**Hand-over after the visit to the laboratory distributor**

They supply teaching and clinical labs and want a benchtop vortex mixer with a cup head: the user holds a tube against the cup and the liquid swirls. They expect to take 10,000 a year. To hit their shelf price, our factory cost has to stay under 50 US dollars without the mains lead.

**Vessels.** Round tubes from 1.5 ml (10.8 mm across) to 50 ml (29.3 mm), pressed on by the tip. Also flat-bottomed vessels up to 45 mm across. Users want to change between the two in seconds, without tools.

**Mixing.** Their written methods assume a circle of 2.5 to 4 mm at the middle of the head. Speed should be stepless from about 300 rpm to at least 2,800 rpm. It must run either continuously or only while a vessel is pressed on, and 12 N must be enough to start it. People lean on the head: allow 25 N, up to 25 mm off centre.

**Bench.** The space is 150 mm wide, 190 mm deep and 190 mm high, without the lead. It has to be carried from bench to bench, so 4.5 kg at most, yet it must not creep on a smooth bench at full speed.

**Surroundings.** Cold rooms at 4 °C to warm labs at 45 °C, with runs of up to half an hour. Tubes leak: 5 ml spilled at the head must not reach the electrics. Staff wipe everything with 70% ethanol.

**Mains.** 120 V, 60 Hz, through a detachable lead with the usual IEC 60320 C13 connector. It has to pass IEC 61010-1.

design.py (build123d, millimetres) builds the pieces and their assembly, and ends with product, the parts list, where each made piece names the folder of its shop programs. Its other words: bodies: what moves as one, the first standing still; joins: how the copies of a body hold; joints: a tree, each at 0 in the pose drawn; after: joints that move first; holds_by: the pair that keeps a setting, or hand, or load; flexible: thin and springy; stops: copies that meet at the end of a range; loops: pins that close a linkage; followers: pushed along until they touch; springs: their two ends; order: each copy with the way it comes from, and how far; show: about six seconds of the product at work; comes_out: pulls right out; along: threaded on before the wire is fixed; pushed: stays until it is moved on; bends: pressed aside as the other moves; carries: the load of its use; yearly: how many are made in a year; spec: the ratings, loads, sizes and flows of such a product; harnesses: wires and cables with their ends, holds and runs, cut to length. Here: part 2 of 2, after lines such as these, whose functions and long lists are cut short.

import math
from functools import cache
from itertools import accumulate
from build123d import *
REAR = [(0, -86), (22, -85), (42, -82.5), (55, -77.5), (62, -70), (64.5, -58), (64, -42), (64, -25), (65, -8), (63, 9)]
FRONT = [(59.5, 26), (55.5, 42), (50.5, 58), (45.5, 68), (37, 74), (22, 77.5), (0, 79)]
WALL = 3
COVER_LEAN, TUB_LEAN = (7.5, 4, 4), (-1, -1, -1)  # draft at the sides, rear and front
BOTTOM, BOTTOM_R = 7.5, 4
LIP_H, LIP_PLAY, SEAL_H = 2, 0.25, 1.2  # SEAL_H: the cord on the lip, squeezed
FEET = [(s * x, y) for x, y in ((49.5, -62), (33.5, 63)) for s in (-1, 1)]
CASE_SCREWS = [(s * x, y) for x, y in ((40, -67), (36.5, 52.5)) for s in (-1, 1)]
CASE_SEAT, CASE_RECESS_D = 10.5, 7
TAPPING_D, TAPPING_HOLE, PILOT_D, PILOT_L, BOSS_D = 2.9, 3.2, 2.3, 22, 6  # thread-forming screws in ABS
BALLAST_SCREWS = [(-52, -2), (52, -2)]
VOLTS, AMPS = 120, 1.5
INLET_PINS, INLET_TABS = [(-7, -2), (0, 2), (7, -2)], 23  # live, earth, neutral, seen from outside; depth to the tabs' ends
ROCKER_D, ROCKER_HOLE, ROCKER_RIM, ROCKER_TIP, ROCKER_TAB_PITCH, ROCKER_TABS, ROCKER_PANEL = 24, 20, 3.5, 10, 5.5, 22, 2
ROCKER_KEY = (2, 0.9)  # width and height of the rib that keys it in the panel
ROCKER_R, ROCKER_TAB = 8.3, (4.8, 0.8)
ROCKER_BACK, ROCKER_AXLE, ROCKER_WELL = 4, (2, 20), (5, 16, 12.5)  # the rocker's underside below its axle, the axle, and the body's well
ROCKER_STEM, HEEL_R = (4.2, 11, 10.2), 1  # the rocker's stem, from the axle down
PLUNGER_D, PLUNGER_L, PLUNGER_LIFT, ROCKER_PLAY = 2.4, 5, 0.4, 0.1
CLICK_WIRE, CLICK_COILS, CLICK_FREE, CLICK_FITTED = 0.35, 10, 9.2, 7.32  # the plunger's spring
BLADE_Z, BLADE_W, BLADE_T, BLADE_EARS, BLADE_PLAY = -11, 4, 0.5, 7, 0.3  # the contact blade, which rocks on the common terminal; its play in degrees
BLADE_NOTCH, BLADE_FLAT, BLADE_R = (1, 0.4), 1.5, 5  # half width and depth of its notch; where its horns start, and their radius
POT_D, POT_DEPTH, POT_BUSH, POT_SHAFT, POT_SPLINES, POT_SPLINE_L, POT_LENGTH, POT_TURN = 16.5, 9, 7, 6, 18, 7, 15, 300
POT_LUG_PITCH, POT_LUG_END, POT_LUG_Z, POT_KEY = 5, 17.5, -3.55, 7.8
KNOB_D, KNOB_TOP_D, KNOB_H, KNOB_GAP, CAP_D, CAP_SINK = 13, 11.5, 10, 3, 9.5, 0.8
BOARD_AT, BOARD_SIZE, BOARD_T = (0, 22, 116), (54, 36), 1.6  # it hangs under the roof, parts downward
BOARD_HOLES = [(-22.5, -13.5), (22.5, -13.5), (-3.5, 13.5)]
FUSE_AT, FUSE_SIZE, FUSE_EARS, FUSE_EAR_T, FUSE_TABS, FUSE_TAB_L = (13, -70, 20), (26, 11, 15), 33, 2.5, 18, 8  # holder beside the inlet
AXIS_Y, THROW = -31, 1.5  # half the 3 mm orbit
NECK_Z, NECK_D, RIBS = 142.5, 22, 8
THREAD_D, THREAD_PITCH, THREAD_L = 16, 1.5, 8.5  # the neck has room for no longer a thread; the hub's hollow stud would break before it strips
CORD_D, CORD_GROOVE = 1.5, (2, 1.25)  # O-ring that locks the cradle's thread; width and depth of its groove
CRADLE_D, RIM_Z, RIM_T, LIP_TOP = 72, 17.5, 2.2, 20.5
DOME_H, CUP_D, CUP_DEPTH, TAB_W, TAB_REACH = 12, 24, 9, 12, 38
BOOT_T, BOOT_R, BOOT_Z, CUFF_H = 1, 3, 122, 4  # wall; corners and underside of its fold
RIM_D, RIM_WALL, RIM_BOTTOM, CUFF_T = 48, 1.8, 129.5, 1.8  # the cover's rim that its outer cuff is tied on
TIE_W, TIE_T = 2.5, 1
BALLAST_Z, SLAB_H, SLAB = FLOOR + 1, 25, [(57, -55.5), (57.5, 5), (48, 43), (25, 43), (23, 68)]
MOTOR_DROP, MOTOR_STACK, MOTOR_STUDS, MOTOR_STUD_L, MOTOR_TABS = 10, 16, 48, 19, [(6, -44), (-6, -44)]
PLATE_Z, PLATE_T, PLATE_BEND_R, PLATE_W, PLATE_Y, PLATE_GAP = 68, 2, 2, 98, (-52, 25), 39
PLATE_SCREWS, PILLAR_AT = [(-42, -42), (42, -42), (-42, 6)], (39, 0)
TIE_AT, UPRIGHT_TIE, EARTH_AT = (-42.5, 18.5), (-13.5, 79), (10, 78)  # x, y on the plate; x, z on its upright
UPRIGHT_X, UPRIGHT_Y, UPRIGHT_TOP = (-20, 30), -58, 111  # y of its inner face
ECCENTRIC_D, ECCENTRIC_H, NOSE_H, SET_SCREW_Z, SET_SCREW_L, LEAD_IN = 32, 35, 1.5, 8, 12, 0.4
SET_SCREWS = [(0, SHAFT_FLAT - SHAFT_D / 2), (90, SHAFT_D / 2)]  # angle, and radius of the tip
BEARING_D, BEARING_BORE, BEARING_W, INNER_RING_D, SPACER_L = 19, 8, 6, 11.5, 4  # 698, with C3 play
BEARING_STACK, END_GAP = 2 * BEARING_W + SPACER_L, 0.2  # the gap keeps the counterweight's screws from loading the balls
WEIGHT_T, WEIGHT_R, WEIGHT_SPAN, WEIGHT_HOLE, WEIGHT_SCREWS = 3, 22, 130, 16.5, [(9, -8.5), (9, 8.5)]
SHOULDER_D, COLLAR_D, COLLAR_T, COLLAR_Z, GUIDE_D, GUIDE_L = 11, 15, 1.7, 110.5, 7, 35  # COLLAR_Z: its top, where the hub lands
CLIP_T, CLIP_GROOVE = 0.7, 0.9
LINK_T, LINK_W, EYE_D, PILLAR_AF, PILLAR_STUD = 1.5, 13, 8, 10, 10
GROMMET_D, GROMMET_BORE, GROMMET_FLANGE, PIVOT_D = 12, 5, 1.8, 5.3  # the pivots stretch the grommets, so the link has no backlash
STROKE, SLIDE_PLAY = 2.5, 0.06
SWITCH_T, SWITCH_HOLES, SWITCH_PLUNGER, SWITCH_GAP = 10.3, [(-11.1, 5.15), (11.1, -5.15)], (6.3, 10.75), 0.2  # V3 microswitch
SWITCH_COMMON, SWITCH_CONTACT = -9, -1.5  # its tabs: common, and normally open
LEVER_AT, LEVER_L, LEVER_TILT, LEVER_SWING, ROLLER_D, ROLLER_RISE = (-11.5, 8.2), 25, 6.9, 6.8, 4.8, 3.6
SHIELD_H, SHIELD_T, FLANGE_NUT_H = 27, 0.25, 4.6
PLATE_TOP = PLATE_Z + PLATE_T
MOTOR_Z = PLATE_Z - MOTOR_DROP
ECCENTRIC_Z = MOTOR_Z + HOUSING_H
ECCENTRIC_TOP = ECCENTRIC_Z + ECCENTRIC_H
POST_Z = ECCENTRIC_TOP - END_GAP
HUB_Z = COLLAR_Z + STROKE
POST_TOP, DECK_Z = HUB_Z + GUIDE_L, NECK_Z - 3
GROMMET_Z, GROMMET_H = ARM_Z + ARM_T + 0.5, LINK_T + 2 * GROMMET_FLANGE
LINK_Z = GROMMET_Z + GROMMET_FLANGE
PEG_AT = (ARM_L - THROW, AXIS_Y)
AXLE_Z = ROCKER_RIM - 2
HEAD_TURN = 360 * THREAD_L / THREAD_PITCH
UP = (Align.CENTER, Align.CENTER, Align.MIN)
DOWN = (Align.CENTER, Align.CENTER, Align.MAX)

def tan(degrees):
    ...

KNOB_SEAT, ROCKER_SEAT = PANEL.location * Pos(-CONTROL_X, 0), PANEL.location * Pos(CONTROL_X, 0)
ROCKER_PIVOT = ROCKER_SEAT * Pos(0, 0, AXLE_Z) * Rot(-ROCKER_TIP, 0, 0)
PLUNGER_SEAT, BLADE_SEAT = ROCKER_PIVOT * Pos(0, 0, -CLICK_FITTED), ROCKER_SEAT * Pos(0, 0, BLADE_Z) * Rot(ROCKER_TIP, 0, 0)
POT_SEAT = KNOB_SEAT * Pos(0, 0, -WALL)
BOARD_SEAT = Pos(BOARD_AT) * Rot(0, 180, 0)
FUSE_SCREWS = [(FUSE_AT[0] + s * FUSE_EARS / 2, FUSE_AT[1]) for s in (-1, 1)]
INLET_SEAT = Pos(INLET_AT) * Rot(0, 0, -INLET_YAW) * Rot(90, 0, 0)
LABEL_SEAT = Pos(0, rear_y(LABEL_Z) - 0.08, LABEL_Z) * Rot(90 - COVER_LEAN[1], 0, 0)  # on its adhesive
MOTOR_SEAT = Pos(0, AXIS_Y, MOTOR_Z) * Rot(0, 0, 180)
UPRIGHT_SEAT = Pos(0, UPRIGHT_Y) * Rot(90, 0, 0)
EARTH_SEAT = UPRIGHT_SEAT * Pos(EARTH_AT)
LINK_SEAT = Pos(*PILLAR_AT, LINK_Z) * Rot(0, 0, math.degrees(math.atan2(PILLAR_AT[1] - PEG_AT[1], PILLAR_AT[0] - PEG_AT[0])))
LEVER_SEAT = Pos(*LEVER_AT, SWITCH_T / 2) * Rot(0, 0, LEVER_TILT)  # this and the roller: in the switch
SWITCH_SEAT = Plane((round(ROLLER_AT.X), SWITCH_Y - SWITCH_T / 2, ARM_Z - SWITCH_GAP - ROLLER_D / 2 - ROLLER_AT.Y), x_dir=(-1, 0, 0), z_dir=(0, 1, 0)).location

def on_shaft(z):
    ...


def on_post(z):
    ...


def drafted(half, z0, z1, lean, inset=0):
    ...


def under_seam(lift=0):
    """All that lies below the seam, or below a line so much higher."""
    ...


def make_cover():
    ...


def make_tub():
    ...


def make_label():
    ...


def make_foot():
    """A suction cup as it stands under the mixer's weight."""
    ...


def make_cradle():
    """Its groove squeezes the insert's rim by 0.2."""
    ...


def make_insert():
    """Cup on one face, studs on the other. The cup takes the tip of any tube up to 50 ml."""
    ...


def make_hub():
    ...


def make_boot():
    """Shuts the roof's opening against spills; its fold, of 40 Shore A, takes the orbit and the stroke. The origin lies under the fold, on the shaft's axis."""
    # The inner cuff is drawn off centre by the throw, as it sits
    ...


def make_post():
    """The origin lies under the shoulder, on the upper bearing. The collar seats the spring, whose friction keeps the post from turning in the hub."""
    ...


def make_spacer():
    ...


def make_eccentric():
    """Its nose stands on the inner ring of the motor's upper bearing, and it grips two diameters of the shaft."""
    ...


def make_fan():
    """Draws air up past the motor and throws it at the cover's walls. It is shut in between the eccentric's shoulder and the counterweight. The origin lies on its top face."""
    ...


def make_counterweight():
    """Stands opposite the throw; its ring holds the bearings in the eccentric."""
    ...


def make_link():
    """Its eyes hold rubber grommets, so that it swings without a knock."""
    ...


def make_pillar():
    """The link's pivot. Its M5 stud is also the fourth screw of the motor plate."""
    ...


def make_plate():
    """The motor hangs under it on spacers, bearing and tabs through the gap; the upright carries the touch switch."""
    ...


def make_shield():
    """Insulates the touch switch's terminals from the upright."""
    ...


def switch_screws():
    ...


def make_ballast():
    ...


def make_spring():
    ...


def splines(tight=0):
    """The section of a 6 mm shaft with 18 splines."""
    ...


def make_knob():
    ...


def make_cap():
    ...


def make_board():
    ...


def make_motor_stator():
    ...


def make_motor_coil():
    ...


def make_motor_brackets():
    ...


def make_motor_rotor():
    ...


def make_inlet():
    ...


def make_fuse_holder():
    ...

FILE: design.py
def make_rocker_body():
    """The rocker stops on the floor of the recess. The three terminals stand up in the well: the blade lies on the middle one, and tips onto either of the others."""
    r, tip = ROCKER_HOLE / 2 - 0.08, Rot(-ROCKER_TIP, 0, 0)
    stop = AXLE_Z + (tip * Pos(0, math.sqrt(ROCKER_R**2 - ROCKER_BACK**2 - (ROCKER_WELL[0] / 2) ** 2), -ROCKER_BACK)).position.Z
    horn = (tip * Pos(0, BLADE_FLAT, BLADE_NOTCH[1] + BLADE_R)).position
    contact = BLADE_Z + horn.Z - math.sqrt((BLADE_R + BLADE_T / 2) ** 2 - (ROCKER_TAB_PITCH - ROCKER_TAB[1] / 2 - horn.Y) ** 2)
    with BuildPart() as body:
        Cylinder(ROCKER_D / 2, ROCKER_RIM, align=UP)
        fillet(body.edges().sort_by(Axis.Z)[-1], 1.5)
        Cylinder(r, ROCKER_TABS - 8, align=DOWN)
        with Locations((0, r)):
            Box(ROCKER_KEY[0], 2 * ROCKER_KEY[1], 6, align=DOWN)
        with BuildSketch(Plane.XZ):  # snaps
            Polygon((r - 1, -ROCKER_PANEL), (r + 0.9, -ROCKER_PANEL), (r - 1, -13), align=None)
            mirror(about=Plane.YZ)
        extrude(amount=2.5, both=True)
        with Locations((0, 0, ROCKER_RIM)):
            Hole(ROCKER_R + 0.2, ROCKER_RIM - stop)
        Box(*ROCKER_WELL, align=DOWN, mode=Mode.SUBTRACT)
        for z, (d, length) in ((AXLE_Z, ROCKER_AXLE), (BLADE_Z, (BLADE_T, BLADE_EARS))):
            with Locations(Pos(0, 0, z) * Rot(0, 90, 0)):
                Cylinder((d + ROCKER_PLAY) / 2, length + ROCKER_PLAY, mode=Mode.SUBTRACT)
        for y, top in ((-ROCKER_TAB_PITCH, contact), (0, BLADE_Z - BLADE_T / 2), (ROCKER_TAB_PITCH, contact)):
            with Locations((0, y, -ROCKER_TABS)):
                Box(*ROCKER_TAB, ROCKER_TABS + top, align=UP)
    return body.part


def make_rocker():
    """Its stem holds spring and plunger, and the stem's two heels tip the blade."""
    with BuildPart() as rocker:
        Sphere(ROCKER_R)
        with BuildSketch(Plane.YZ):
            Polygon((-9, -ROCKER_BACK), (9, -ROCKER_BACK), (9, 2 + 9 * tan(ROCKER_TIP)), (0, 2), (-9, 2 + 9 * tan(ROCKER_TIP)), align=None)
        extrude(amount=9, both=True, mode=Mode.INTERSECT)
        Box(*ROCKER_STEM, align=DOWN)
        fillet(rocker.edges().filter_by(Axis.X).group_by(Axis.Z)[0], HEEL_R)
        Cylinder(ROCKER_AXLE[0] / 2, ROCKER_AXLE[1], rotation=(0, 90, 0))
        Cylinder((PLUNGER_D + ROCKER_PLAY) / 2, ROCKER_STEM[2], align=DOWN, mode=Mode.SUBTRACT)
    return rocker.part


def make_rocker_plunger():
    with BuildPart() as plunger:
        Cylinder(PLUNGER_D / 2, PLUNGER_L - PLUNGER_D / 2, align=DOWN)
        with Locations((0, 0, PLUNGER_D / 2 - PLUNGER_L)):
            Sphere(PLUNGER_D / 2)
    return plunger.part


def make_rocker_blade():
    """The plunger rests in its notch at off, and clicks over the notch's edges to press a horn on its contact."""
    depth = BLADE_NOTCH[1]
    with BuildPart() as blade:
        with BuildSketch(Plane.YZ):
            with BuildLine():
                Polyline((0, 0), BLADE_NOTCH, (BLADE_FLAT, depth))
                RadiusArc((BLADE_FLAT, depth), (BLADE_FLAT + BLADE_R, depth + BLADE_R), -BLADE_R)
                mirror(about=Plane.YZ)
                offset(amount=BLADE_T / 2)
            make_face()
        extrude(amount=BLADE_W / 2, both=True)
        Cylinder(BLADE_T / 2, BLADE_EARS, rotation=(0, 90, 0))
    return blade.part


def make_pot_body():
    with BuildPart() as body:
        Cylinder(POT_D / 2, POT_DEPTH, align=DOWN)
        with Locations((0, 0, -1.9)):
            Box(3 * POT_LUG_PITCH - 1, POT_LUG_END - 5, 1.4, align=(Align.CENTER, Align.MIN, Align.MAX))  # the track's board
        with Locations((0, POT_LUG_END / 2, POT_LUG_Z)), GridLocations(POT_LUG_PITCH, 0, 3, 1):
            Box(2.2, POT_LUG_END, 0.5)
        Cylinder(POT_BUSH / 2, 7, align=UP)
        with Locations((0, -POT_KEY)):
            Box(2.4, 0.9, 1.3, align=UP)
        with Locations((0, 0, -1.5)):
            Cylinder(POT_SHAFT / 2 + 0.05, 10, align=UP, mode=Mode.SUBTRACT)
            Cylinder(5.1, 2.2, align=DOWN, mode=Mode.SUBTRACT)
    return body.part


def make_pot_shaft():
    with BuildPart() as shaft:
        with Locations((0, 0, -1.6)):
            Cylinder(5, 2, align=DOWN)  # wiper's carrier
            Cylinder(POT_SHAFT / 2, POT_LENGTH - POT_SPLINE_L + 1.6, align=UP)
        extrude(splines(), amount=POT_LENGTH)
        with Locations((0, 0, POT_LENGTH)):
            Box(1, POT_SHAFT, POT_SPLINE_L, align=DOWN, mode=Mode.SUBTRACT)
    return shaft.part


def make_nut(d, flats, height, ring_d, ring_z):
    """A hexagon with a round flange, washer or nylon collar."""
    with BuildPart() as nut:
        with BuildSketch():
            RegularPolygon(flats / 2, 6, major_radius=False)
        extrude(amount=height)
        with Locations((0, 0, ring_z[0])):
            Cylinder(ring_d / 2, ring_z[1] - ring_z[0], align=UP)
        Hole(d / 2)
    return nut.part


def make_bolt(d, length, flats, head_h):
    with BuildPart() as bolt:
        with BuildSketch():
            RegularPolygon(flats / 2, 6, major_radius=False)
        extrude(amount=head_h)
        Cylinder(d / 2, length, align=DOWN)
    return bolt.part


def make_switch_body():
    with BuildPart() as body:
        with BuildSketch():
            RectangleRounded(27.8, 15.9, 1)
            with Locations(*SWITCH_HOLES):
                Circle(1.55, mode=Mode.SUBTRACT)
        extrude(amount=SWITCH_T)
        with Locations((0, 0, SWITCH_T / 2)):
            with Locations(LEVER_AT), Locations((0, 0, 1.2 - SWITCH_T / 2), (0, 0, SWITCH_T / 2 - 1.2)):
                Box(3, 2, 2.4)  # ears of the lever's pin
            with Locations(LEVER_AT):
                Cylinder(0.8, SWITCH_T - 2, mode=Mode.SUBTRACT)
            with Locations(Pos(SWITCH_PLUNGER[0], 8) * Rot(90, 0, 0)):
                Cylinder(2, 12, mode=Mode.SUBTRACT)
            with Locations((SWITCH_COMMON, -11.5)):
                Box(0.5, 9, 4.8)
            with Locations((17.4, SWITCH_CONTACT)):
                Box(9, 0.5, 4.8)
    return body.part


def make_switch_lever():
    """The hinged lever with its roller, and the plunger that goes down with it."""
    with BuildPart() as lever:
        with Locations(LEVER_SEAT):
            Cylinder(0.7, SWITCH_T - 2.2)
            with Locations((LEVER_L / 2, 0.65)):
                Box(LEVER_L, 0.5, 4.4)
            with Locations(*[(LEVER_L, 2.1, z) for z in (-1.95, 1.95)]):
                Box(3, 3.4, 0.5)
            with Locations((LEVER_L, ROLLER_RISE)):
                Cylinder(ROLLER_D / 2, 3.2)
                Cylinder(0.8, 5)
        with Locations(Pos(*SWITCH_PLUNGER, SWITCH_T / 2) * Rot(90, 0, 0) * Pos(0, 0, -0.1)):
            Cylinder(1.5, 4, align=UP)
    return lever.part


def make_screw(d, length, head_d, head_h):
    """Pan head with a cross recess."""
    with BuildPart() as screw:
        Cylinder(head_d / 2, head_h, align=UP)
        fillet(screw.edges().sort_by(Axis.Z)[-1], head_h * 0.6)
        with Locations((0, 0, head_h)), PolarLocations(0, 2, 0, 180):
            Box(0.55 * head_d, 0.2 * d, head_h, mode=Mode.SUBTRACT)
        Cylinder(d / 2, length, align=DOWN)
    return screw.part


def make_ring(bore, d, height):
    with BuildPart() as ring:
        Cylinder(d / 2, height, align=UP)
        Hole(bore / 2)
    return ring.part


def make_outer_ring():
    with BuildPart() as ring:
        Cylinder(BEARING_D / 2, BEARING_W, align=UP)
        Hole(5.8)
        with Locations((0, 0, 0), (0, 0, BEARING_W)):
            Cylinder(8, 0.6, mode=Mode.SUBTRACT)  # sunk shields
    return ring.part


def make_grommet():
    with BuildPart() as grommet:
        with Locations((0, 0, 0), (0, 0, GROMMET_H - GROMMET_FLANGE)):
            Cylinder(GROMMET_D / 2, GROMMET_FLANGE, align=UP)
        fillet(grommet.edges().filter_by(GeomType.CIRCLE), 0.7)
        Cylinder(EYE_D / 2, GROMMET_H, align=UP)
        Hole(GROMMET_BORE / 2)
    return grommet.part


def make_tie():
    """Drawn tight, 0.3 into the boot's outer cuff."""
    r = RIM_D / 2 + CUFF_T - 0.3
    with BuildPart() as tie:
        Cylinder(r + TIE_T, TIE_W)
        with Locations((0, -r - 1.7)):
            Box(5, 3.6, 4.7)
        Hole(r)
    return tie.part


def make_seal():
    """A sponge cord as it lies squeezed between the tub's lip and the cover."""
    with BuildPart() as seal:
        add(drafted(REAR + FRONT, 10, 70, COVER_LEAN, WALL / 2 + LIP_PLAY / 2) & under_seam(LIP_H + SEAL_H) - under_seam(LIP_H))
        add(drafted(REAR + FRONT, 10, 70, COVER_LEAN, WALL - LIP_PLAY / 2), mode=Mode.SUBTRACT)
    return seal.part


def make_clip(groove, d):
    with BuildPart() as clip:
        with BuildSketch():
            Circle(d / 2)
            Circle(groove / 2, mode=Mode.SUBTRACT)
            Rectangle(d, 0.85 * groove, align=(Align.MIN, Align.CENTER), mode=Mode.SUBTRACT)
        extrude(amount=CLIP_T)
    return clip.part


def make_set_screw(d, length):
    with BuildPart() as screw:
        Cylinder(d / 2, length, align=DOWN)
        chamfer(screw.edges().sort_by(Axis.Z)[0], 0.5)
        with BuildSketch():
            RegularPolygon(d / 4, 6, major_radius=False)
        extrude(amount=-d / 2, mode=Mode.SUBTRACT)
    return screw.part


if __name__ == "__main__":
    flip = Rot(180, 0, 0)
    foot, grommet, sleeve, set_screw = make_foot(), make_grommet(), make_ring(4.3, 8, MOTOR_DROP), make_set_screw(4, SET_SCREW_L)
    m5, m4_nut, m3_nut = make_screw(5, 12, 9.5, 3.7), make_nut(4, 7, FLANGE_NUT_H, 10, (0, 1)), make_nut(3, 5.5, 2.4, 5.2, (2.4, 4))
    m3, m3_bolt, inner, outer = make_screw(3, 10, 5.6, 2.4), make_bolt(3, 18, 5.5, 2), make_ring(BEARING_BORE, INNER_RING_D, BEARING_W), make_outer_ring()
    tapping, tapping_long = make_screw(TAPPING_D, 9.5, 5.5, 2.4), make_screw(TAPPING_D, 38, 5.5, 2.4)
    bearings = [POST_Z - BEARING_W, POST_Z - BEARING_STACK]
    assembly = Compound(children=[
        Pos() * make_tub(),  # Tub-1
        Pos() * make_cover(),  # Cover-1
        Pos() * make_seal(),  # Seam seal-1
        LABEL_SEAT * make_label(),  # Label-1
        *[Pos(x, y) * foot for x, y in FEET],  # Foot
        *[Pos(x, y, CASE_SEAT) * flip * tapping_long for x, y in CASE_SCREWS],  # Case screw
        Pos(FUSE_AT) * make_fuse_holder(),  # Fuse holder-1
        *[Pos(x, y, FUSE_AT[2] + FUSE_EAR_T) * tapping for x, y in FUSE_SCREWS],  # Holder screw
        INLET_SEAT * make_inlet(),  # Mains inlet-1
        Pos(0, 0, BALLAST_Z) * make_ballast(),  # Ballast-1
        *[Pos(x, y, BOTTOM) * flip * m5 for x, y in BALLAST_SCREWS],  # Ballast screw
        Pos(0, 0, PLATE_Z) * make_plate(),  # Motor plate-1
        *[Pos(x, y, PLATE_TOP) * m5 for x, y in PLATE_SCREWS],  # Plate screw
        EARTH_SEAT * flip * make_screw(4, 14, 8, 3.1),  # Earth screw-1
        *[EARTH_SEAT * Pos(0, 0, PLATE_T + z) * m4_nut for z in (0, FLANGE_NUT_H + 0.8)],  # Earth nut
        MOTOR_SEAT * make_motor_stator(),  # Motor stator-1
        MOTOR_SEAT * make_motor_coil(),  # Motor coil-1
        MOTOR_SEAT * make_motor_brackets(),  # Motor brackets-1
        MOTOR_SEAT * make_motor_rotor(),  # Motor rotor-1
        *[Pos(s * MOTOR_STUDS / 2, AXIS_Y, MOTOR_Z) * sleeve for s in (-1, 1)],  # Motor spacer
        *[Pos(s * MOTOR_STUDS / 2, AXIS_Y, PLATE_TOP) * m4_nut for s in (-1, 1)],  # Motor nut
        UPRIGHT_SEAT * Pos(0, 0, PLATE_T) * make_shield(),  # Switch shield-1
        SWITCH_SEAT * make_switch_body(),  # Touch switch-1
        SWITCH_SEAT * make_switch_lever(),  # Touch switch lever-1
        *[Pos(p.X, UPRIGHT_Y, p.Z) * Rot(-90, 0, 0) * m3_bolt for p in switch_screws()],  # Switch screw
        *[Pos(p) * Rot(90, 0, 0) * m3_nut for p in switch_screws()],  # Switch nut
        on_shaft(ECCENTRIC_Z) * make_eccentric(),  # Eccentric-1
        *[on_shaft(ECCENTRIC_Z + SET_SCREW_Z) * Rot(0, 0, angle) * Rot(0, 90, 0) * Pos(0, 0, tip + SET_SCREW_L) * set_screw for angle, tip in SET_SCREWS],  # Set screw
        on_shaft(ECCENTRIC_TOP) * make_fan(),  # Fan-1
        on_shaft(ECCENTRIC_TOP) * make_counterweight(),  # Counterweight-1
        *[on_shaft(ECCENTRIC_TOP + WEIGHT_T) * Pos(x, y) * m3 for x, y in WEIGHT_SCREWS],  # Weight screw
        *[on_post(z) * inner for z in bearings],  # Bearing inner ring
        *[on_post(z) * outer for z in bearings],  # Bearing outer ring
        on_post(bearings[1] + BEARING_W) * make_spacer(),  # Spacer-1
        on_post(POST_Z) * make_post(),  # Post-1
        on_post(bearings[1] - CLIP_T) * make_clip(6, 12),  # Post clip-1
        Pos(*PILLAR_AT, PLATE_TOP) * make_pillar(),  # Pillar-1
        LINK_SEAT * make_link(),  # Link-1
        *[Pos(x, y, GROMMET_Z) * grommet for x, y in (PILLAR_AT, PEG_AT)],  # Link grommet
        Pos(*PILLAR_AT, GROMMET_Z + GROMMET_H) * make_clip(4, 9),  # Link clip-1
        on_post(COLLAR_Z) * make_spring(),  # Return spring-1
        on_post(HUB_Z) * make_hub(),  # Hub-1
        on_post(POST_TOP) * make_ring(4.3, 9, 0.8),  # Hub washer-1
        on_post(POST_TOP + 0.8) * make_screw(4, 8, 8, 3.1),  # Hub screw-1
        on_shaft(BOOT_Z) * make_boot(),  # Boot-1
        on_shaft(RIM_BOTTOM + CUFF_H / 2) * make_tie(),  # Boot tie-1
        on_post(NECK_Z - CORD_GROOVE[1] + CORD_D / 2) * Torus((THREAD_D + CORD_D) / 2, CORD_D / 2),  # O-ring-1
        on_post(NECK_Z) * make_cradle(),  # Cradle-1
        on_post(NECK_Z + RIM_Z) * make_insert(),  # Insert-1
        ROCKER_SEAT * make_rocker_body(),  # Mode switch-1
        ROCKER_PIVOT * make_rocker(),  # Mode rocker-1
        PLUNGER_SEAT * make_ring(PLUNGER_D - 2 * CLICK_WIRE, PLUNGER_D, CLICK_FITTED),  # Mode spring-1
        PLUNGER_SEAT * make_rocker_plunger(),  # Mode plunger-1
        BLADE_SEAT * make_rocker_blade(),  # Mode contact blade-1
        POT_SEAT * make_pot_body(),  # Potentiometer-1
        POT_SEAT * make_pot_shaft(),  # Potentiometer shaft-1
        KNOB_SEAT * make_nut(POT_BUSH, 10, 2.5, 11.6, (0, 0.5)),  # Potentiometer nut-1
        BOARD_SEAT * make_board(),  # Speed board-1
        *[BOARD_SEAT * Pos(x, y, BOARD_T) * tapping for x, y in BOARD_HOLES],  # Board screw
        KNOB_SEAT * Pos(0, 0, KNOB_GAP) * make_knob(),  # Knob-1
        KNOB_SEAT * Pos(0, 0, KNOB_GAP + KNOB_H) * make_cap(),  # Knob cap-1
    ])


def spot(place, x=0, y=0, z=0):
    """A point given in a seat's coordinates, in the product's."""
    return [round(v, 3) for v in (place * Pos(x, y, z)).position]


def way(place, x=0, y=0, z=1):
    return [round(a - b, 3) for a, b in zip(spot(place, x, y, z), spot(place))]


def copies(name, count):
    return [f"{name}-{i + 1}" for i in range(count)]


def thread(male, d, pitch, z0, z1, x=0):
    return {"male": male, "d": d, "pitch": pitch, "from": [x, 0, z0], "to": [x, 0, z1]}


def tabs(copy, by, out, **pins):
    """Terminals on the tabs of a bought unit."""
    return {"on": copy, "by": by, "at": [round(sum(v) / len(v), 3) for v in zip(*pins.values())], "out": out, "pins": pins}


def put(what, side, travel):
    return {"put": [what] if isinstance(what, str) else what, "from": side, "travel": travel}


ABOVE, BELOW, LEFT, RIGHT, FORE, BACK = [0, 0, 1], [0, 0, -1], [-1, 0, 0], [1, 0, 0], [0, 1, 0], [0, -1, 0]
OUT, BEHIND = way(KNOB_SEAT), way(KNOB_SEAT, z=-1)
MOTOR = "shaded-pole motor 120 V, wound for 100 to 120 V 50/60 Hz, 25 W, 3000 rpm at 0.016 N m, clockwise, frame 61, stack 16, shaft 8 with flat, ball bearings, class B with thermal cut-out"
POT = "rotary potentiometer 16 mm, 250k linear, 0.25 W 250 V, nylon body, M7 bush and splined shaft 15, solder lugs"
ROCKER = "round rocker switch, hole 20 with keyway, on-off-on, 6 A 250 V, operating force 4.5 N, tabs 4.8, panel to 2.5"
SWITCH = "lever microswitch V3, roller lever 25 mm, normally open, 5 A 250 V, operating force 0.7 N, tabs 4.8"
FLANGE_NUT = {"bought": "serrated flange nut M4, class 8, zinc plated", "material": "steel, class 8", "finish": "zinc steel", "grams": 1.5, "threads": [thread(False, 4, 0.7, 0, FLANGE_NUT_H)]}
STEEL = {"material": "free-cutting steel 11SMnPb30", "finish": "zinc steel"}
BLACK = "#1d1d20 plastic"

product = {
    "name": "Benchtop vortex mixer",
    "yearly": 10000,
    "pieces": {
        "Tub": {"folder": "tub", "material": "ABS V0", "finish": "#7d7e84 plastic"},
        "Cover": {"folder": "cover", "material": "ABS V0", "finish": "#d9dcda plastic"},
        "Label": {"folder": "label", "material": "PET", "finish": "#e6e6ea plastic", "flexible": True},
        "Foot": {"folder": "foot", "material": "rubber NBR", "finish": "black rubber"},
        "Ballast": {"folder": "ballast", "material": "cast iron", "finish": "black paint"},
        "Motor plate": {"folder": "plate", "material": "structural steel S355", "finish": "zinc steel"},
        "Eccentric": {"folder": "eccentric", "material": "aluminium 6061-T6", "finish": "aluminium"},
        "Fan": {"folder": "fan", "material": "PA6-GF30", "finish": "white plastic"},
        "Switch shield": {"folder": "shield", "material": "PET", "finish": "white plastic", "flexible": True},
        "Counterweight": {"folder": "counterweight", "material": "steel DC01", "finish": "zinc steel"},
        "Spacer": {"folder": "spacer", **STEEL},
        "Post": {"folder": "post", "material": "stainless steel 303", "finish": "stainless steel"},
        "Pillar": {"folder": "pillar", **STEEL},
        "Link": {"folder": "link", "material": "steel DC01", "finish": "zinc steel"},
        "Boot": {"folder": "boot", "material": "rubber EPDM", "finish": "black rubber"},
        "Return spring": {"folder": "spring", "material": "stainless steel 304", "finish": "stainless steel"},
        "Hub": {"folder": "hub", "material": "acetal (POM)", "finish": BLACK, "threads": [thread(True, THREAD_D, THREAD_PITCH, NECK_Z - HUB_Z, NECK_Z - HUB_Z + THREAD_L)]},
        "Cradle": {"folder": "cradle", "material": "PA6", "finish": BLACK, "threads": [thread(False, THREAD_D, THREAD_PITCH, 0, THREAD_L)]},
        "Insert": {"folder": "insert", "material": "rubber EPDM", "finish": "black rubber"},
        "Knob": {"folder": "knob", "material": "ABS", "finish": BLACK},
        "Knob cap": {"folder": "cap", "material": "ABS", "finish": "#d9dcda plastic"},
        "Speed board": {"folder": "board", "material": "FR4", "finish": "green plastic"},
        "Motor stator": {"bought": MOTOR, "material": "electrical steel", "finish": "grey steel", "grams": 330},
        "Motor coil": {"bought": MOTOR, "material": "copper wire", "finish": "white tape", "grams": 173},

        "Motor brackets": {"bought": MOTOR, "material": "zinc steel", "finish": "zinc steel", "grams": 60, "threads": [thread(True, 4, 0.7, 0, MOTOR_STUD_L, s * MOTOR_STUDS / 2) for s in (-1, 1)]},
        "Motor rotor": {"bought": MOTOR, "material": "steel", "finish": "steel", "grams": 110},
        "Mains inlet": {"bought": "IEC appliance inlet C14, 10 A 250 V, snap-in, 2.5 mm panel, tabs 4.8", "material": "pa6", "finish": BLACK, "grams": 11},
        "Mode switch": {"bought": ROCKER, "material": "pa6", "finish": BLACK, "grams": 5},
        "Mode rocker": {"bought": ROCKER, "material": "pc", "finish": BLACK, "grams": 1.9},
        "Mode spring": {"bought": ROCKER, "material": "spring steel", "finish": "steel", "grams": 0.06, "wire": CLICK_WIRE, "active_coils": CLICK_COILS, "free_length": CLICK_FREE},
        "Mode plunger": {"bought": ROCKER, "material": "brass", "finish": "brass", "grams": 0.18},
        "Mode contact blade": {"bought": ROCKER, "material": "brass", "finish": "silver", "grams": 0.33},
        "Touch switch": {"bought": SWITCH, "material": "pbt", "finish": BLACK, "grams": 6},
        "Touch switch lever": {"bought": SWITCH, "material": "stainless steel 304", "finish": "stainless steel", "grams": 0.84},
        "Potentiometer": {"bought": POT, "material": "pa6", "finish": BLACK, "grams": 4, "threads": [thread(True, POT_BUSH, 0.75, 1, 7)]},
        "Potentiometer shaft": {"bought": POT, "material": "pa6", "finish": BLACK, "grams": 0.6},
        "Potentiometer nut": {"bought": POT, "material": "nickel brass", "finish": "nickel", "grams": 0.8, "threads": [thread(False, POT_BUSH, 0.75, 0, 2.5)]},
        "Bearing inner ring": {"bought": "BEARING 698"},
        "Bearing outer ring": {"bought": "BEARING 698"},
        "Fuse holder": {"bought": "enclosed chassis fuse holder with pull-out carrier and fuse 5 x 20 T1.6A 250 V, tabs 4.8", "material": "pbt", "finish": BLACK, "grams": 6},
        "Motor spacer": {"bought": "aluminium round spacer M4 x 10, plain, outside 8", "material": "aluminium", "finish": "aluminium", "grams": 0.97},
        "Link grommet": {"bought": "rubber grommet for an 8 mm hole, 8 x 5, 1.5 mm panel", "material": "rubber", "finish": "black rubber", "grams": 0.5, "flexible": True},
        "Boot tie": {"bought": "cable tie 2.5 x 200, nylon, 80 N", "material": "pa66", "finish": BLACK, "grams": 0.54, "flexible": True},
        "Seam seal": {"bought": "silicone sponge cord 1.5 mm, closed cells", "material": "rubber", "finish": "black rubber", "grams": 0.5, "flexible": True},
        "Case screw": {"bought": "TAPPING 2.9x38"},
        "Holder screw": {"bought": "TAPPING 2.9x9.5"},
        "Board screw": {"bought": "TAPPING 2.9x9.5"},
        "Ballast screw": {"bought": "ISO7045 M5x12"},
        "Plate screw": {"bought": "ISO7045 M5x12"},
        "Earth screw": {"bought": "ISO7045 M4x14"},
        "Earth nut": FLANGE_NUT,
        "Motor nut": FLANGE_NUT,
        "Switch screw": {"bought": "ISO4017 M3x18"},
        "Switch nut": {"bought": "ISO10511 M3"},
        "Set screw": {"bought": "ISO4026 M4x12"},
        "Weight screw": {"bought": "ISO7045 M3x10"},
        "Hub screw": {"bought": "ISO7045 M4x8"},
        "Hub washer": {"bought": "ISO7089 M4"},
        "O-ring": {"bought": "ORING 16x1.5"},
        "Post clip": {"bought": "DIN6799 6"},
        "Link clip": {"bought": "DIN6799 4"},
    },
    "bodies": {
        "frame": ["Tub-1"],
        "rotor": ["Motor rotor-1", "Eccentric-1", *copies("Set screw", 2), "Fan-1", "Counterweight-1", *copies("Weight screw", 2), *copies("Bearing outer ring", 2)],
        "post": ["Post-1", *copies("Bearing inner ring", 2), "Spacer-1", "Post clip-1", "Hub washer-1", "Hub screw-1", "Return spring-1"],
        "link": ["Link-1", *copies("Link grommet", 2)],
        "hub": ["Hub-1", "O-ring-1"],
        "cradle": ["Cradle-1"],
        "insert": ["Insert-1"],
        "lever": ["Touch switch lever-1"],
        "knob": ["Potentiometer shaft-1", "Knob-1", "Knob cap-1"],
        "rocker": ["Mode rocker-1", "Mode spring-1"],
        "plunger": ["Mode plunger-1"],
        "blade": ["Mode contact blade-1"],
    },
    "joins": [
        *[[foot, "Tub-1", "snap"] for foot in copies("Foot", 4)],  # a rubber button pushed through the floor
        *[[ring, "Post-1", "press"] for ring in copies("Bearing inner ring", 2)],
        *[[ring, "Eccentric-1", "press"] for ring in copies("Bearing outer ring", 2)],
        *[[grommet, "Link-1", "snap"] for grommet in copies("Link grommet", 2)],
        ["Boot tie-1", "Boot-1", "clamp"],
        ["Boot-1", "Cover-1", "clamp"],
        ["Mains inlet-1", "Tub-1", "snap"],
        ["Mode switch-1", "Cover-1", "snap"],
        ["Label-1", "Cover-1", "glue"],
        ["Seam seal-1", "Cover-1", "glue"],
        ["Fan-1", "Eccentric-1", "press"],
        # These are screwed, and the glue is a dry patch of thread locker, harmless to ABS, that a tool breaks
        *[[screw, "Ballast-1", "glue"] for screw in (*copies("Ballast screw", 2), *copies("Plate screw", 3), "Pillar-1")],
        *[[screw, "Eccentric-1", "glue"] for screw in (*copies("Weight screw", 2), *copies("Set screw", 2))],
        ["Hub screw-1", "Post-1", "glue"],
        ["Knob-1", "Potentiometer shaft-1", "press"],
        ["Knob cap-1", "Knob-1", "glue"],
    ],
    "joints": [
        {"name": "motor", "type": "hinge", "on": "frame", "moves": "rotor", "at": spot(MOTOR_SEAT), "axis": BELOW},  # clockwise from above, which tightens the cradle
        {"name": "orbit", "type": "hinge", "on": "rotor", "moves": "post", "at": spot(on_post(POST_Z - BEARING_STACK / 2)), "axis": ABOVE},
        {"name": "link", "type": "hinge", "on": "frame", "moves": "link", "at": [*PILLAR_AT, LINK_Z + LINK_T / 2], "axis": ABOVE},
        {"name": "touch", "type": "slide", "on": "post", "moves": "hub", "at": spot(on_post(HUB_Z)), "axis": BELOW, "range": [0, STROKE]},
        {"name": "lever", "type": "hinge", "on": "frame", "moves": "lever", "at": spot(SWITCH_SEAT * LEVER_SEAT), "axis": way(SWITCH_SEAT, z=-1), "range": [0, LEVER_SWING]},
        {"name": "head", "type": "screw", "on": "hub", "moves": "cradle", "at": spot(on_post(NECK_Z)), "axis": ABOVE, "pitch": THREAD_PITCH, "range": [0, HEAD_TURN], "comes_out": True, "holds_by": ["Cradle-1", "O-ring-1"]},
        {"name": "insert", "type": "slide", "on": "cradle", "moves": "insert", "at": spot(on_post(NECK_Z + RIM_Z)), "axis": ABOVE, "range": [0, 10], "comes_out": True, "holds_by": ["Insert-1", "Cradle-1"]},  # it is peeled from under the lip, and goes back either way up
        {"name": "speed", "type": "hinge", "on": "frame", "moves": "knob", "at": spot(POT_SEAT), "axis": BEHIND, "range": [-POT_TURN / 2, POT_TURN / 2]},
        {"name": "mode", "type": "hinge", "on": "frame", "moves": "rocker", "at": spot(ROCKER_PIVOT), "axis": way(ROCKER_SEAT, 1, 0, 0), "range": [0, 2 * ROCKER_TIP], "holds_by": ["Mode plunger-1", "Mode contact blade-1"]},  # clicks at touch, off and on
        {"name": "blade", "type": "hinge", "on": "frame", "moves": "blade", "at": spot(BLADE_SEAT), "axis": way(ROCKER_SEAT, -1, 0, 0), "range": [-BLADE_PLAY, 2 * ROCKER_TIP + BLADE_PLAY]},  # from contact to contact, and what the play of its ears allows
        {"name": "plunger", "type": "slide", "on": "rocker", "moves": "plunger", "at": spot(PLUNGER_SEAT), "axis": way(ROCKER_PIVOT), "range": [0, PLUNGER_LIFT]},
    ],
    "loops": [{"between": ["link", "hub"], "type": "slot", "at": [*PEG_AT, LINK_Z + LINK_T / 2], "axis": way(LINK_SEAT, 0, 1, 0), "along": ABOVE}],  # the greased peg slides in its grommet with the stroke, and can tilt in it about this axis
    "stops": [{"joint": "touch", "at": 0, "between": ["Hub-1", "Hub washer-1"]}, {"joint": "touch", "at": STROKE, "between": ["Hub-1", "Post-1"]},
              *[{"joint": "mode", "at": at, "between": ["Mode rocker-1", "Mode switch-1"]} for at in (0, 2 * ROCKER_TIP)]],
    "followers": [{"joint": "lever", "between": ["Touch switch lever-1", "Hub-1"], "toward": -1},
                  {"joint": "blade", "between": ["Mode contact blade-1", "Mode rocker-1"], "pushed": True},
                  {"joint": "plunger", "between": ["Mode plunger-1", "Mode contact blade-1"], "toward": -1}],
    "bends": [["Boot-1", "Hub-1"]],
    "springs": [{"copy": "Return spring-1", "from": ["post", spot(on_post(COLLAR_Z))], "to": ["hub", spot(on_post(DECK_Z))]},
                {"copy": "Mode spring-1", "from": ["rocker", spot(ROCKER_PIVOT)], "to": ["plunger", spot(PLUNGER_SEAT)]}],
    "harnesses": [{
        "name": "Mains", "after": "Link clip-1",
        "ends": {
            "inlet": {**tabs("Mains inlet-1", "flag 4.8", ABOVE, **{pin: spot(INLET_SEAT, x, y, 3.5 - INLET_TABS) for pin, (x, y) in zip("LEN", INLET_PINS)}), "after": "Mains inlet-1"},  # while the tub is still empty
            "fuse in": tabs("Fuse holder-1", "spade 4.8", ABOVE, IN=spot(Pos(FUSE_AT), -FUSE_TABS / 2, 0, FUSE_SIZE[2] + 2)),
            "fuse out": tabs("Fuse holder-1", "spade 4.8", ABOVE, OUT=spot(Pos(FUSE_AT), FUSE_TABS / 2, 0, FUSE_SIZE[2] + 2)),
            "earth": {"on": "Earth screw-1", "by": "ring M4", "at": spot(EARTH_SEAT, z=PLATE_T + FLANGE_NUT_H), "out": LEFT, "row": BACK},
            "touch in": tabs("Touch switch-1", "spade 4.8", BELOW, COM=spot(SWITCH_SEAT, SWITCH_COMMON, -10, SWITCH_T / 2)),
            "touch out": tabs("Touch switch-1", "spade 4.8", LEFT, NO=spot(SWITCH_SEAT, 16, SWITCH_CONTACT, SWITCH_T / 2)),
            "motor": tabs("Motor coil-1", "spade 4.8", ABOVE, **{pin: spot(MOTOR_SEAT, x, y, 11) for pin, (x, y) in zip("NL", MOTOR_TABS)}),
            "mode": tabs("Mode switch-1", "spade 4.8", BEHIND, **{pin: spot(ROCKER_SEAT, 0, k * ROCKER_TAB_PITCH, 6 - ROCKER_TABS) for pin, k in (("TOUCH", -1), ("COM", 0), ("ON", 1))}),
            "board": {"board": "Speed board-1", "ref": "J1"},
        },
        "holds": {
            "rear": {"tie": "Motor plate-1", "at": [UPRIGHT_X[0] + 2, UPRIGHT_Y - PLATE_T - 3, UPRIGHT_TIE[1]], "along": ABOVE},
            "side": {"tie": "Motor plate-1", "at": [3 - PLATE_W / 2, TIE_AT[1], PLATE_TOP + 3], "along": FORE},
            "fork": {"at": [-28, 31, 76], "along": RIGHT},
            "split": {"at": [2, 39, 78], "along": LEFT},
        },
        "runs": [
            {"via": ["inlet", 50, [-14, -73, 60], "fuse in"], "cover": "sleeve"},
            ["inlet", 38, "rear"],
            ["inlet", 50, [-14, -68, 66], "earth"],
            ["fuse out", 66, [5, -74, 62], "rear"],
            ["rear", 72, [-8, -72, 64], [14, -72, 64], "touch in"],
            ["rear", 35, [-26, -66, 92], "touch out"],
            {"via": ["rear", 115, [-28, -56, 95], [-42, -35, 84], "side"], "cover": "sleeve"},
            {"via": ["side", 26, "fork"], "cover": "sleeve"},
            ["fork", 48, [-8, 22, 92], "motor"],
            {"via": ["fork", 140, [-10, 31, 58], [8, 33, 43], [32, 36, 46], [30, 38, 70], "split"], "cover": "sleeve"},  # lets the cover lie beside the base while it is plugged in
            ["split", 42, [-14, 32, 62], "mode"],
            ["split", 32, "board"],
        ],
        "wires": [
            ["PE", "inlet.E", "earth.1", "AWG18 green-yellow"],
            ["L", "inlet.L", "fuse in.IN", "AWG18 brown", AMPS],
            ["L_FUSED", "fuse out.OUT", "mode.COM", "AWG20 black", AMPS],
            ["L_TOUCH", "mode.TOUCH", "touch in.COM", "AWG20 orange", AMPS],
            ["L_SWITCHED", "touch out.NO", "mode.ON", "AWG20 red", AMPS],
            ["L_SWITCHED", "mode.ON", "board.1", "AWG20 red", AMPS],
            ["MOTOR", "board.3", "motor.L", "AWG20 grey", AMPS],
            ["N", "inlet.N", "motor.N", "AWG20 blue", AMPS],
        ],
    }, {
        "name": "Speed lead", "after": "Board screw-3",
        "ends": {
            "pot": tabs("Potentiometer-1", "solder", BEHIND, **{pin: spot(POT_SEAT, x, POT_LUG_END - 1, POT_LUG_Z) for pin, x in (("WIPER", 0), ("END", -POT_LUG_PITCH))}),  # END is lug 3, the track's clockwise end, so that clockwise is faster
            "board": {"board": "Speed board-1", "ref": "J2"},
        },
        "runs": [["pot", 50, [26, 38, 76], "board"]],
        "wires": [["FEED", "board.4", "pot.END", "AWG22 white", 0.02], ["TIMING", "board.1", "pot.WIPER", "AWG22 yellow", 0.02]],
    }],
    "order": [
        {"put": ["Tub-1"]},
        put("Fuse holder-1", ABOVE, 50),
        put(copies("Holder screw", 2), ABOVE, 50),
        put("Mains inlet-1", way(INLET_SEAT), 30),
        put("Ballast-1", ABOVE, 60),
        put(copies("Ballast screw", 2), BELOW, 20),
        {"group": "motor", "steps": [
            {"put": ["Motor plate-1"]},
            put("Switch shield-1", BACK, 10),
            put(["Touch switch-1", "Touch switch lever-1"], BACK, 20),
            put(["Earth screw-1", *copies("Switch screw", 2)], FORE, 20),
            put(["Earth nut-1", *copies("Switch nut", 2)], BACK, 12),
            put("Earth nut-2", BACK, 12),
            put(copies("Motor spacer", 2), BELOW, 5),
            put(["Motor stator-1", "Motor coil-1", "Motor brackets-1", "Motor rotor-1"], BELOW, 35),
            put(copies("Motor nut", 2), ABOVE, 15)]},
        put("@motor", ABOVE, 70),
        put(copies("Plate screw", 3), ABOVE, 20),
        put("Pillar-1", ABOVE, 20),
        {"group": "crank", "steps": [
            {"put": ["Post-1"]},
            put(["Bearing inner ring-1", "Bearing outer ring-1"], BELOW, 25),
            put("Spacer-1", BELOW, 20),
            put(["Bearing inner ring-2", "Bearing outer ring-2"], BELOW, 15),
            put("Post clip-1", LEFT, 15),
            put("Eccentric-1", BELOW, 25),  # warmed, so that the bearings' balls carry no pressing force
            put("Fan-1", ABOVE, 70),
            put("Counterweight-1", ABOVE, 45),
            put(copies("Weight screw", 2), ABOVE, 50),
            put("Return spring-1", ABOVE, 40),
            put("Hub-1", ABOVE, 40),
            put("Hub washer-1", ABOVE, 15),
            put("Hub screw-1", ABOVE, 20)]},
        put("@crank", ABOVE, 50),
        put("Set screw-1", RIGHT, 20),
        put("Set screw-2", FORE, 20),  # then the touch switch is set
        {"group": "link", "steps": [{"put": ["Link-1"]}, put(copies("Link grommet", 2), ABOVE, 8)]},
        put("@link", ABOVE, 35),
        put("Link clip-1", LEFT, 10),
        {"group": "cover", "steps": [
            {"put": ["Cover-1"]},
            put("Seam seal-1", BELOW, 15),
            put("Boot-1", BELOW, 20),
            put("Boot tie-1", BELOW, 20),
            put(["Potentiometer-1", "Potentiometer shaft-1"], BEHIND, 18),
            put("Potentiometer nut-1", OUT, 15),
            put("Knob-1", OUT, 15),
            put("Knob cap-1", OUT, 5),
            put("Speed board-1", BELOW, 15),
            put(copies("Board screw", 3), BELOW, 15),
            put(["Mode switch-1", "Mode rocker-1", "Mode spring-1", "Mode plunger-1", "Mode contact blade-1"], OUT, 30),
            put("Label-1", way(LABEL_SEAT), 5)]},
        put("@cover", ABOVE, 135),  # after the lowest speed is trimmed; a sleeve then pushes the boot's cuff onto the hub's land
        put(copies("Case screw", 4), BELOW, 40),
        put(copies("Foot", 4), BELOW, 15),
        put("O-ring-1", ABOVE, 15),
        put("Cradle-1", ABOVE, 15),
        put("Insert-1", ABOVE, 15),
    ],
    "show": [
        {"move": {"speed": 110}, "seconds": 0.8},
        {"move": {"touch": STROKE}, "seconds": 0.4},
        {"move": {"motor": 1440}, "seconds": 2, "steady": True},
        {"move": {"touch": 0}, "seconds": 0.4},
        {"move": {"mode": 2 * ROCKER_TIP}, "seconds": 0.4},
        {"move": {"motor": 2880}, "seconds": 2, "steady": True},
    ],
    "carries": [{"on": ["Insert-1"], "newtons": 30}],
    "spec": {
        "size": [130, 167, 172], "grams": 3800, "volts": VOLTS, "watts": VOLTS * AMPS, "rpm": 3200, "range_c": [4, 45],
        "mates": [], "wetted": [], "meets": ["water", "ethanol"],  # the sample stays in the user's tube, and the cup follows no standard
        "work": [{"drive": "touch", "by": "hand", "out": "lever", "travel": round(math.degrees((STROKE - SWITCH_GAP) / LEVER_L), 1), "newtons": 0.7 * LEVER_L}],
        "loads": [{"joint": "head", "newton_metres": 0.5}],
        "acts": [
            {"act": "plug the cord in", "mate": "C13 connector", "from": 0, "to": 15, "grip": "Mains inlet-1", "at": spot(INLET_SEAT), "hold": "Cover-1",
             "by": ["contact springs of the connector"], "curve": [[0, 0], [4, 2], [7, 30], [14, 25], [15, 40]], "source": "usual"},
            {"act": "set the speed", "joint": "speed", "from": -POT_TURN / 2, "to": POT_TURN / 2, "grip": "Knob-1", "at": spot(KNOB_SEAT, z=KNOB_GAP + KNOB_H / 2), "hold": "Tub-1",
             "by": ["grease"], "curve": [[-150, 0], [-147, 15], [-140, 12], [148, 12], [150, 40]], "source": "usual"},
            {"act": "key press", "joint": "mode", "from": 0, "to": 2 * ROCKER_TIP, "grip": "Mode rocker-1", "at": spot(ROCKER_PIVOT, 0, -5.5, 3), "hold": "Tub-1",
             "by": ["Mode spring-1", ["Mode plunger-1", "Mode contact blade-1"]],
             "curve": [[0, 0], [0.5, 4.5], [3, 3.8], [6.7, 0], [9.5, -1.3], [10, 0], [10.5, 3.7], [13, 2.4], [15, 0], [17, -1.7], [19.5, -2.3], [20, 3]], "source": "worked"},
            {"act": "press a tube into the cup", "joint": "touch", "from": 0, "to": STROKE, "grip": "Insert-1", "at": spot(on_post(NECK_Z + RIM_Z + DOME_H - CUP_DEPTH)), "hold": "Tub-1",
             "by": ["Return spring-1", ["Boot-1", "Cover-1"], ["Hub-1", "Touch switch lever-1"], "snap action of the bought switch", ["Hub-1", "Link grommet-2"], "grease"],  # the hub carries the boot's inner cuff, and the fold pulls on the cover
             "curve": [[0, 5.9], [0.2, 6], [1.9, 8], [2, 7.8], [2.45, 8.3], [STROKE, 11]], "source": "worked"},
            {"act": "pull the insert out by a tab", "joint": "insert", "from": 0, "to": 10, "grip": "Insert-1", "at": spot(on_post(NECK_Z + RIM_Z), y=3 - TAB_REACH), "hold": "Cradle-1",
             "by": [["Insert-1", "Cradle-1"]], "curve": [[0, 0], [1.2, 44], [3, 18], [4.5, 0.3], [10, 0.3]], "source": "worked"},
            {"act": "unscrew the head", "joint": "head", "from": 0, "to": HEAD_TURN, "grip": "Cradle-1", "at": spot(on_post(NECK_Z + RIM_Z), x=CRADLE_D / 2), "hold": "Cover-1",
             "by": [["Cradle-1", "O-ring-1"], ["Cradle-1", "Hub-1"]], "curve": [[0, 450], [20, 250], [60, 8], [HEAD_TURN, 8]], "source": "worked"},
            {"act": "lift", "mate": "bench", "from": 0, "to": 30, "grip": "Cover-1", "at": [54, -12, 100],
             "by": ["suction"], "curve": [[0, 0], [1, 36], [3, 60], [4, 36], [30, 36]], "source": "weight worked, suction guessed"},
        ],
    },
}
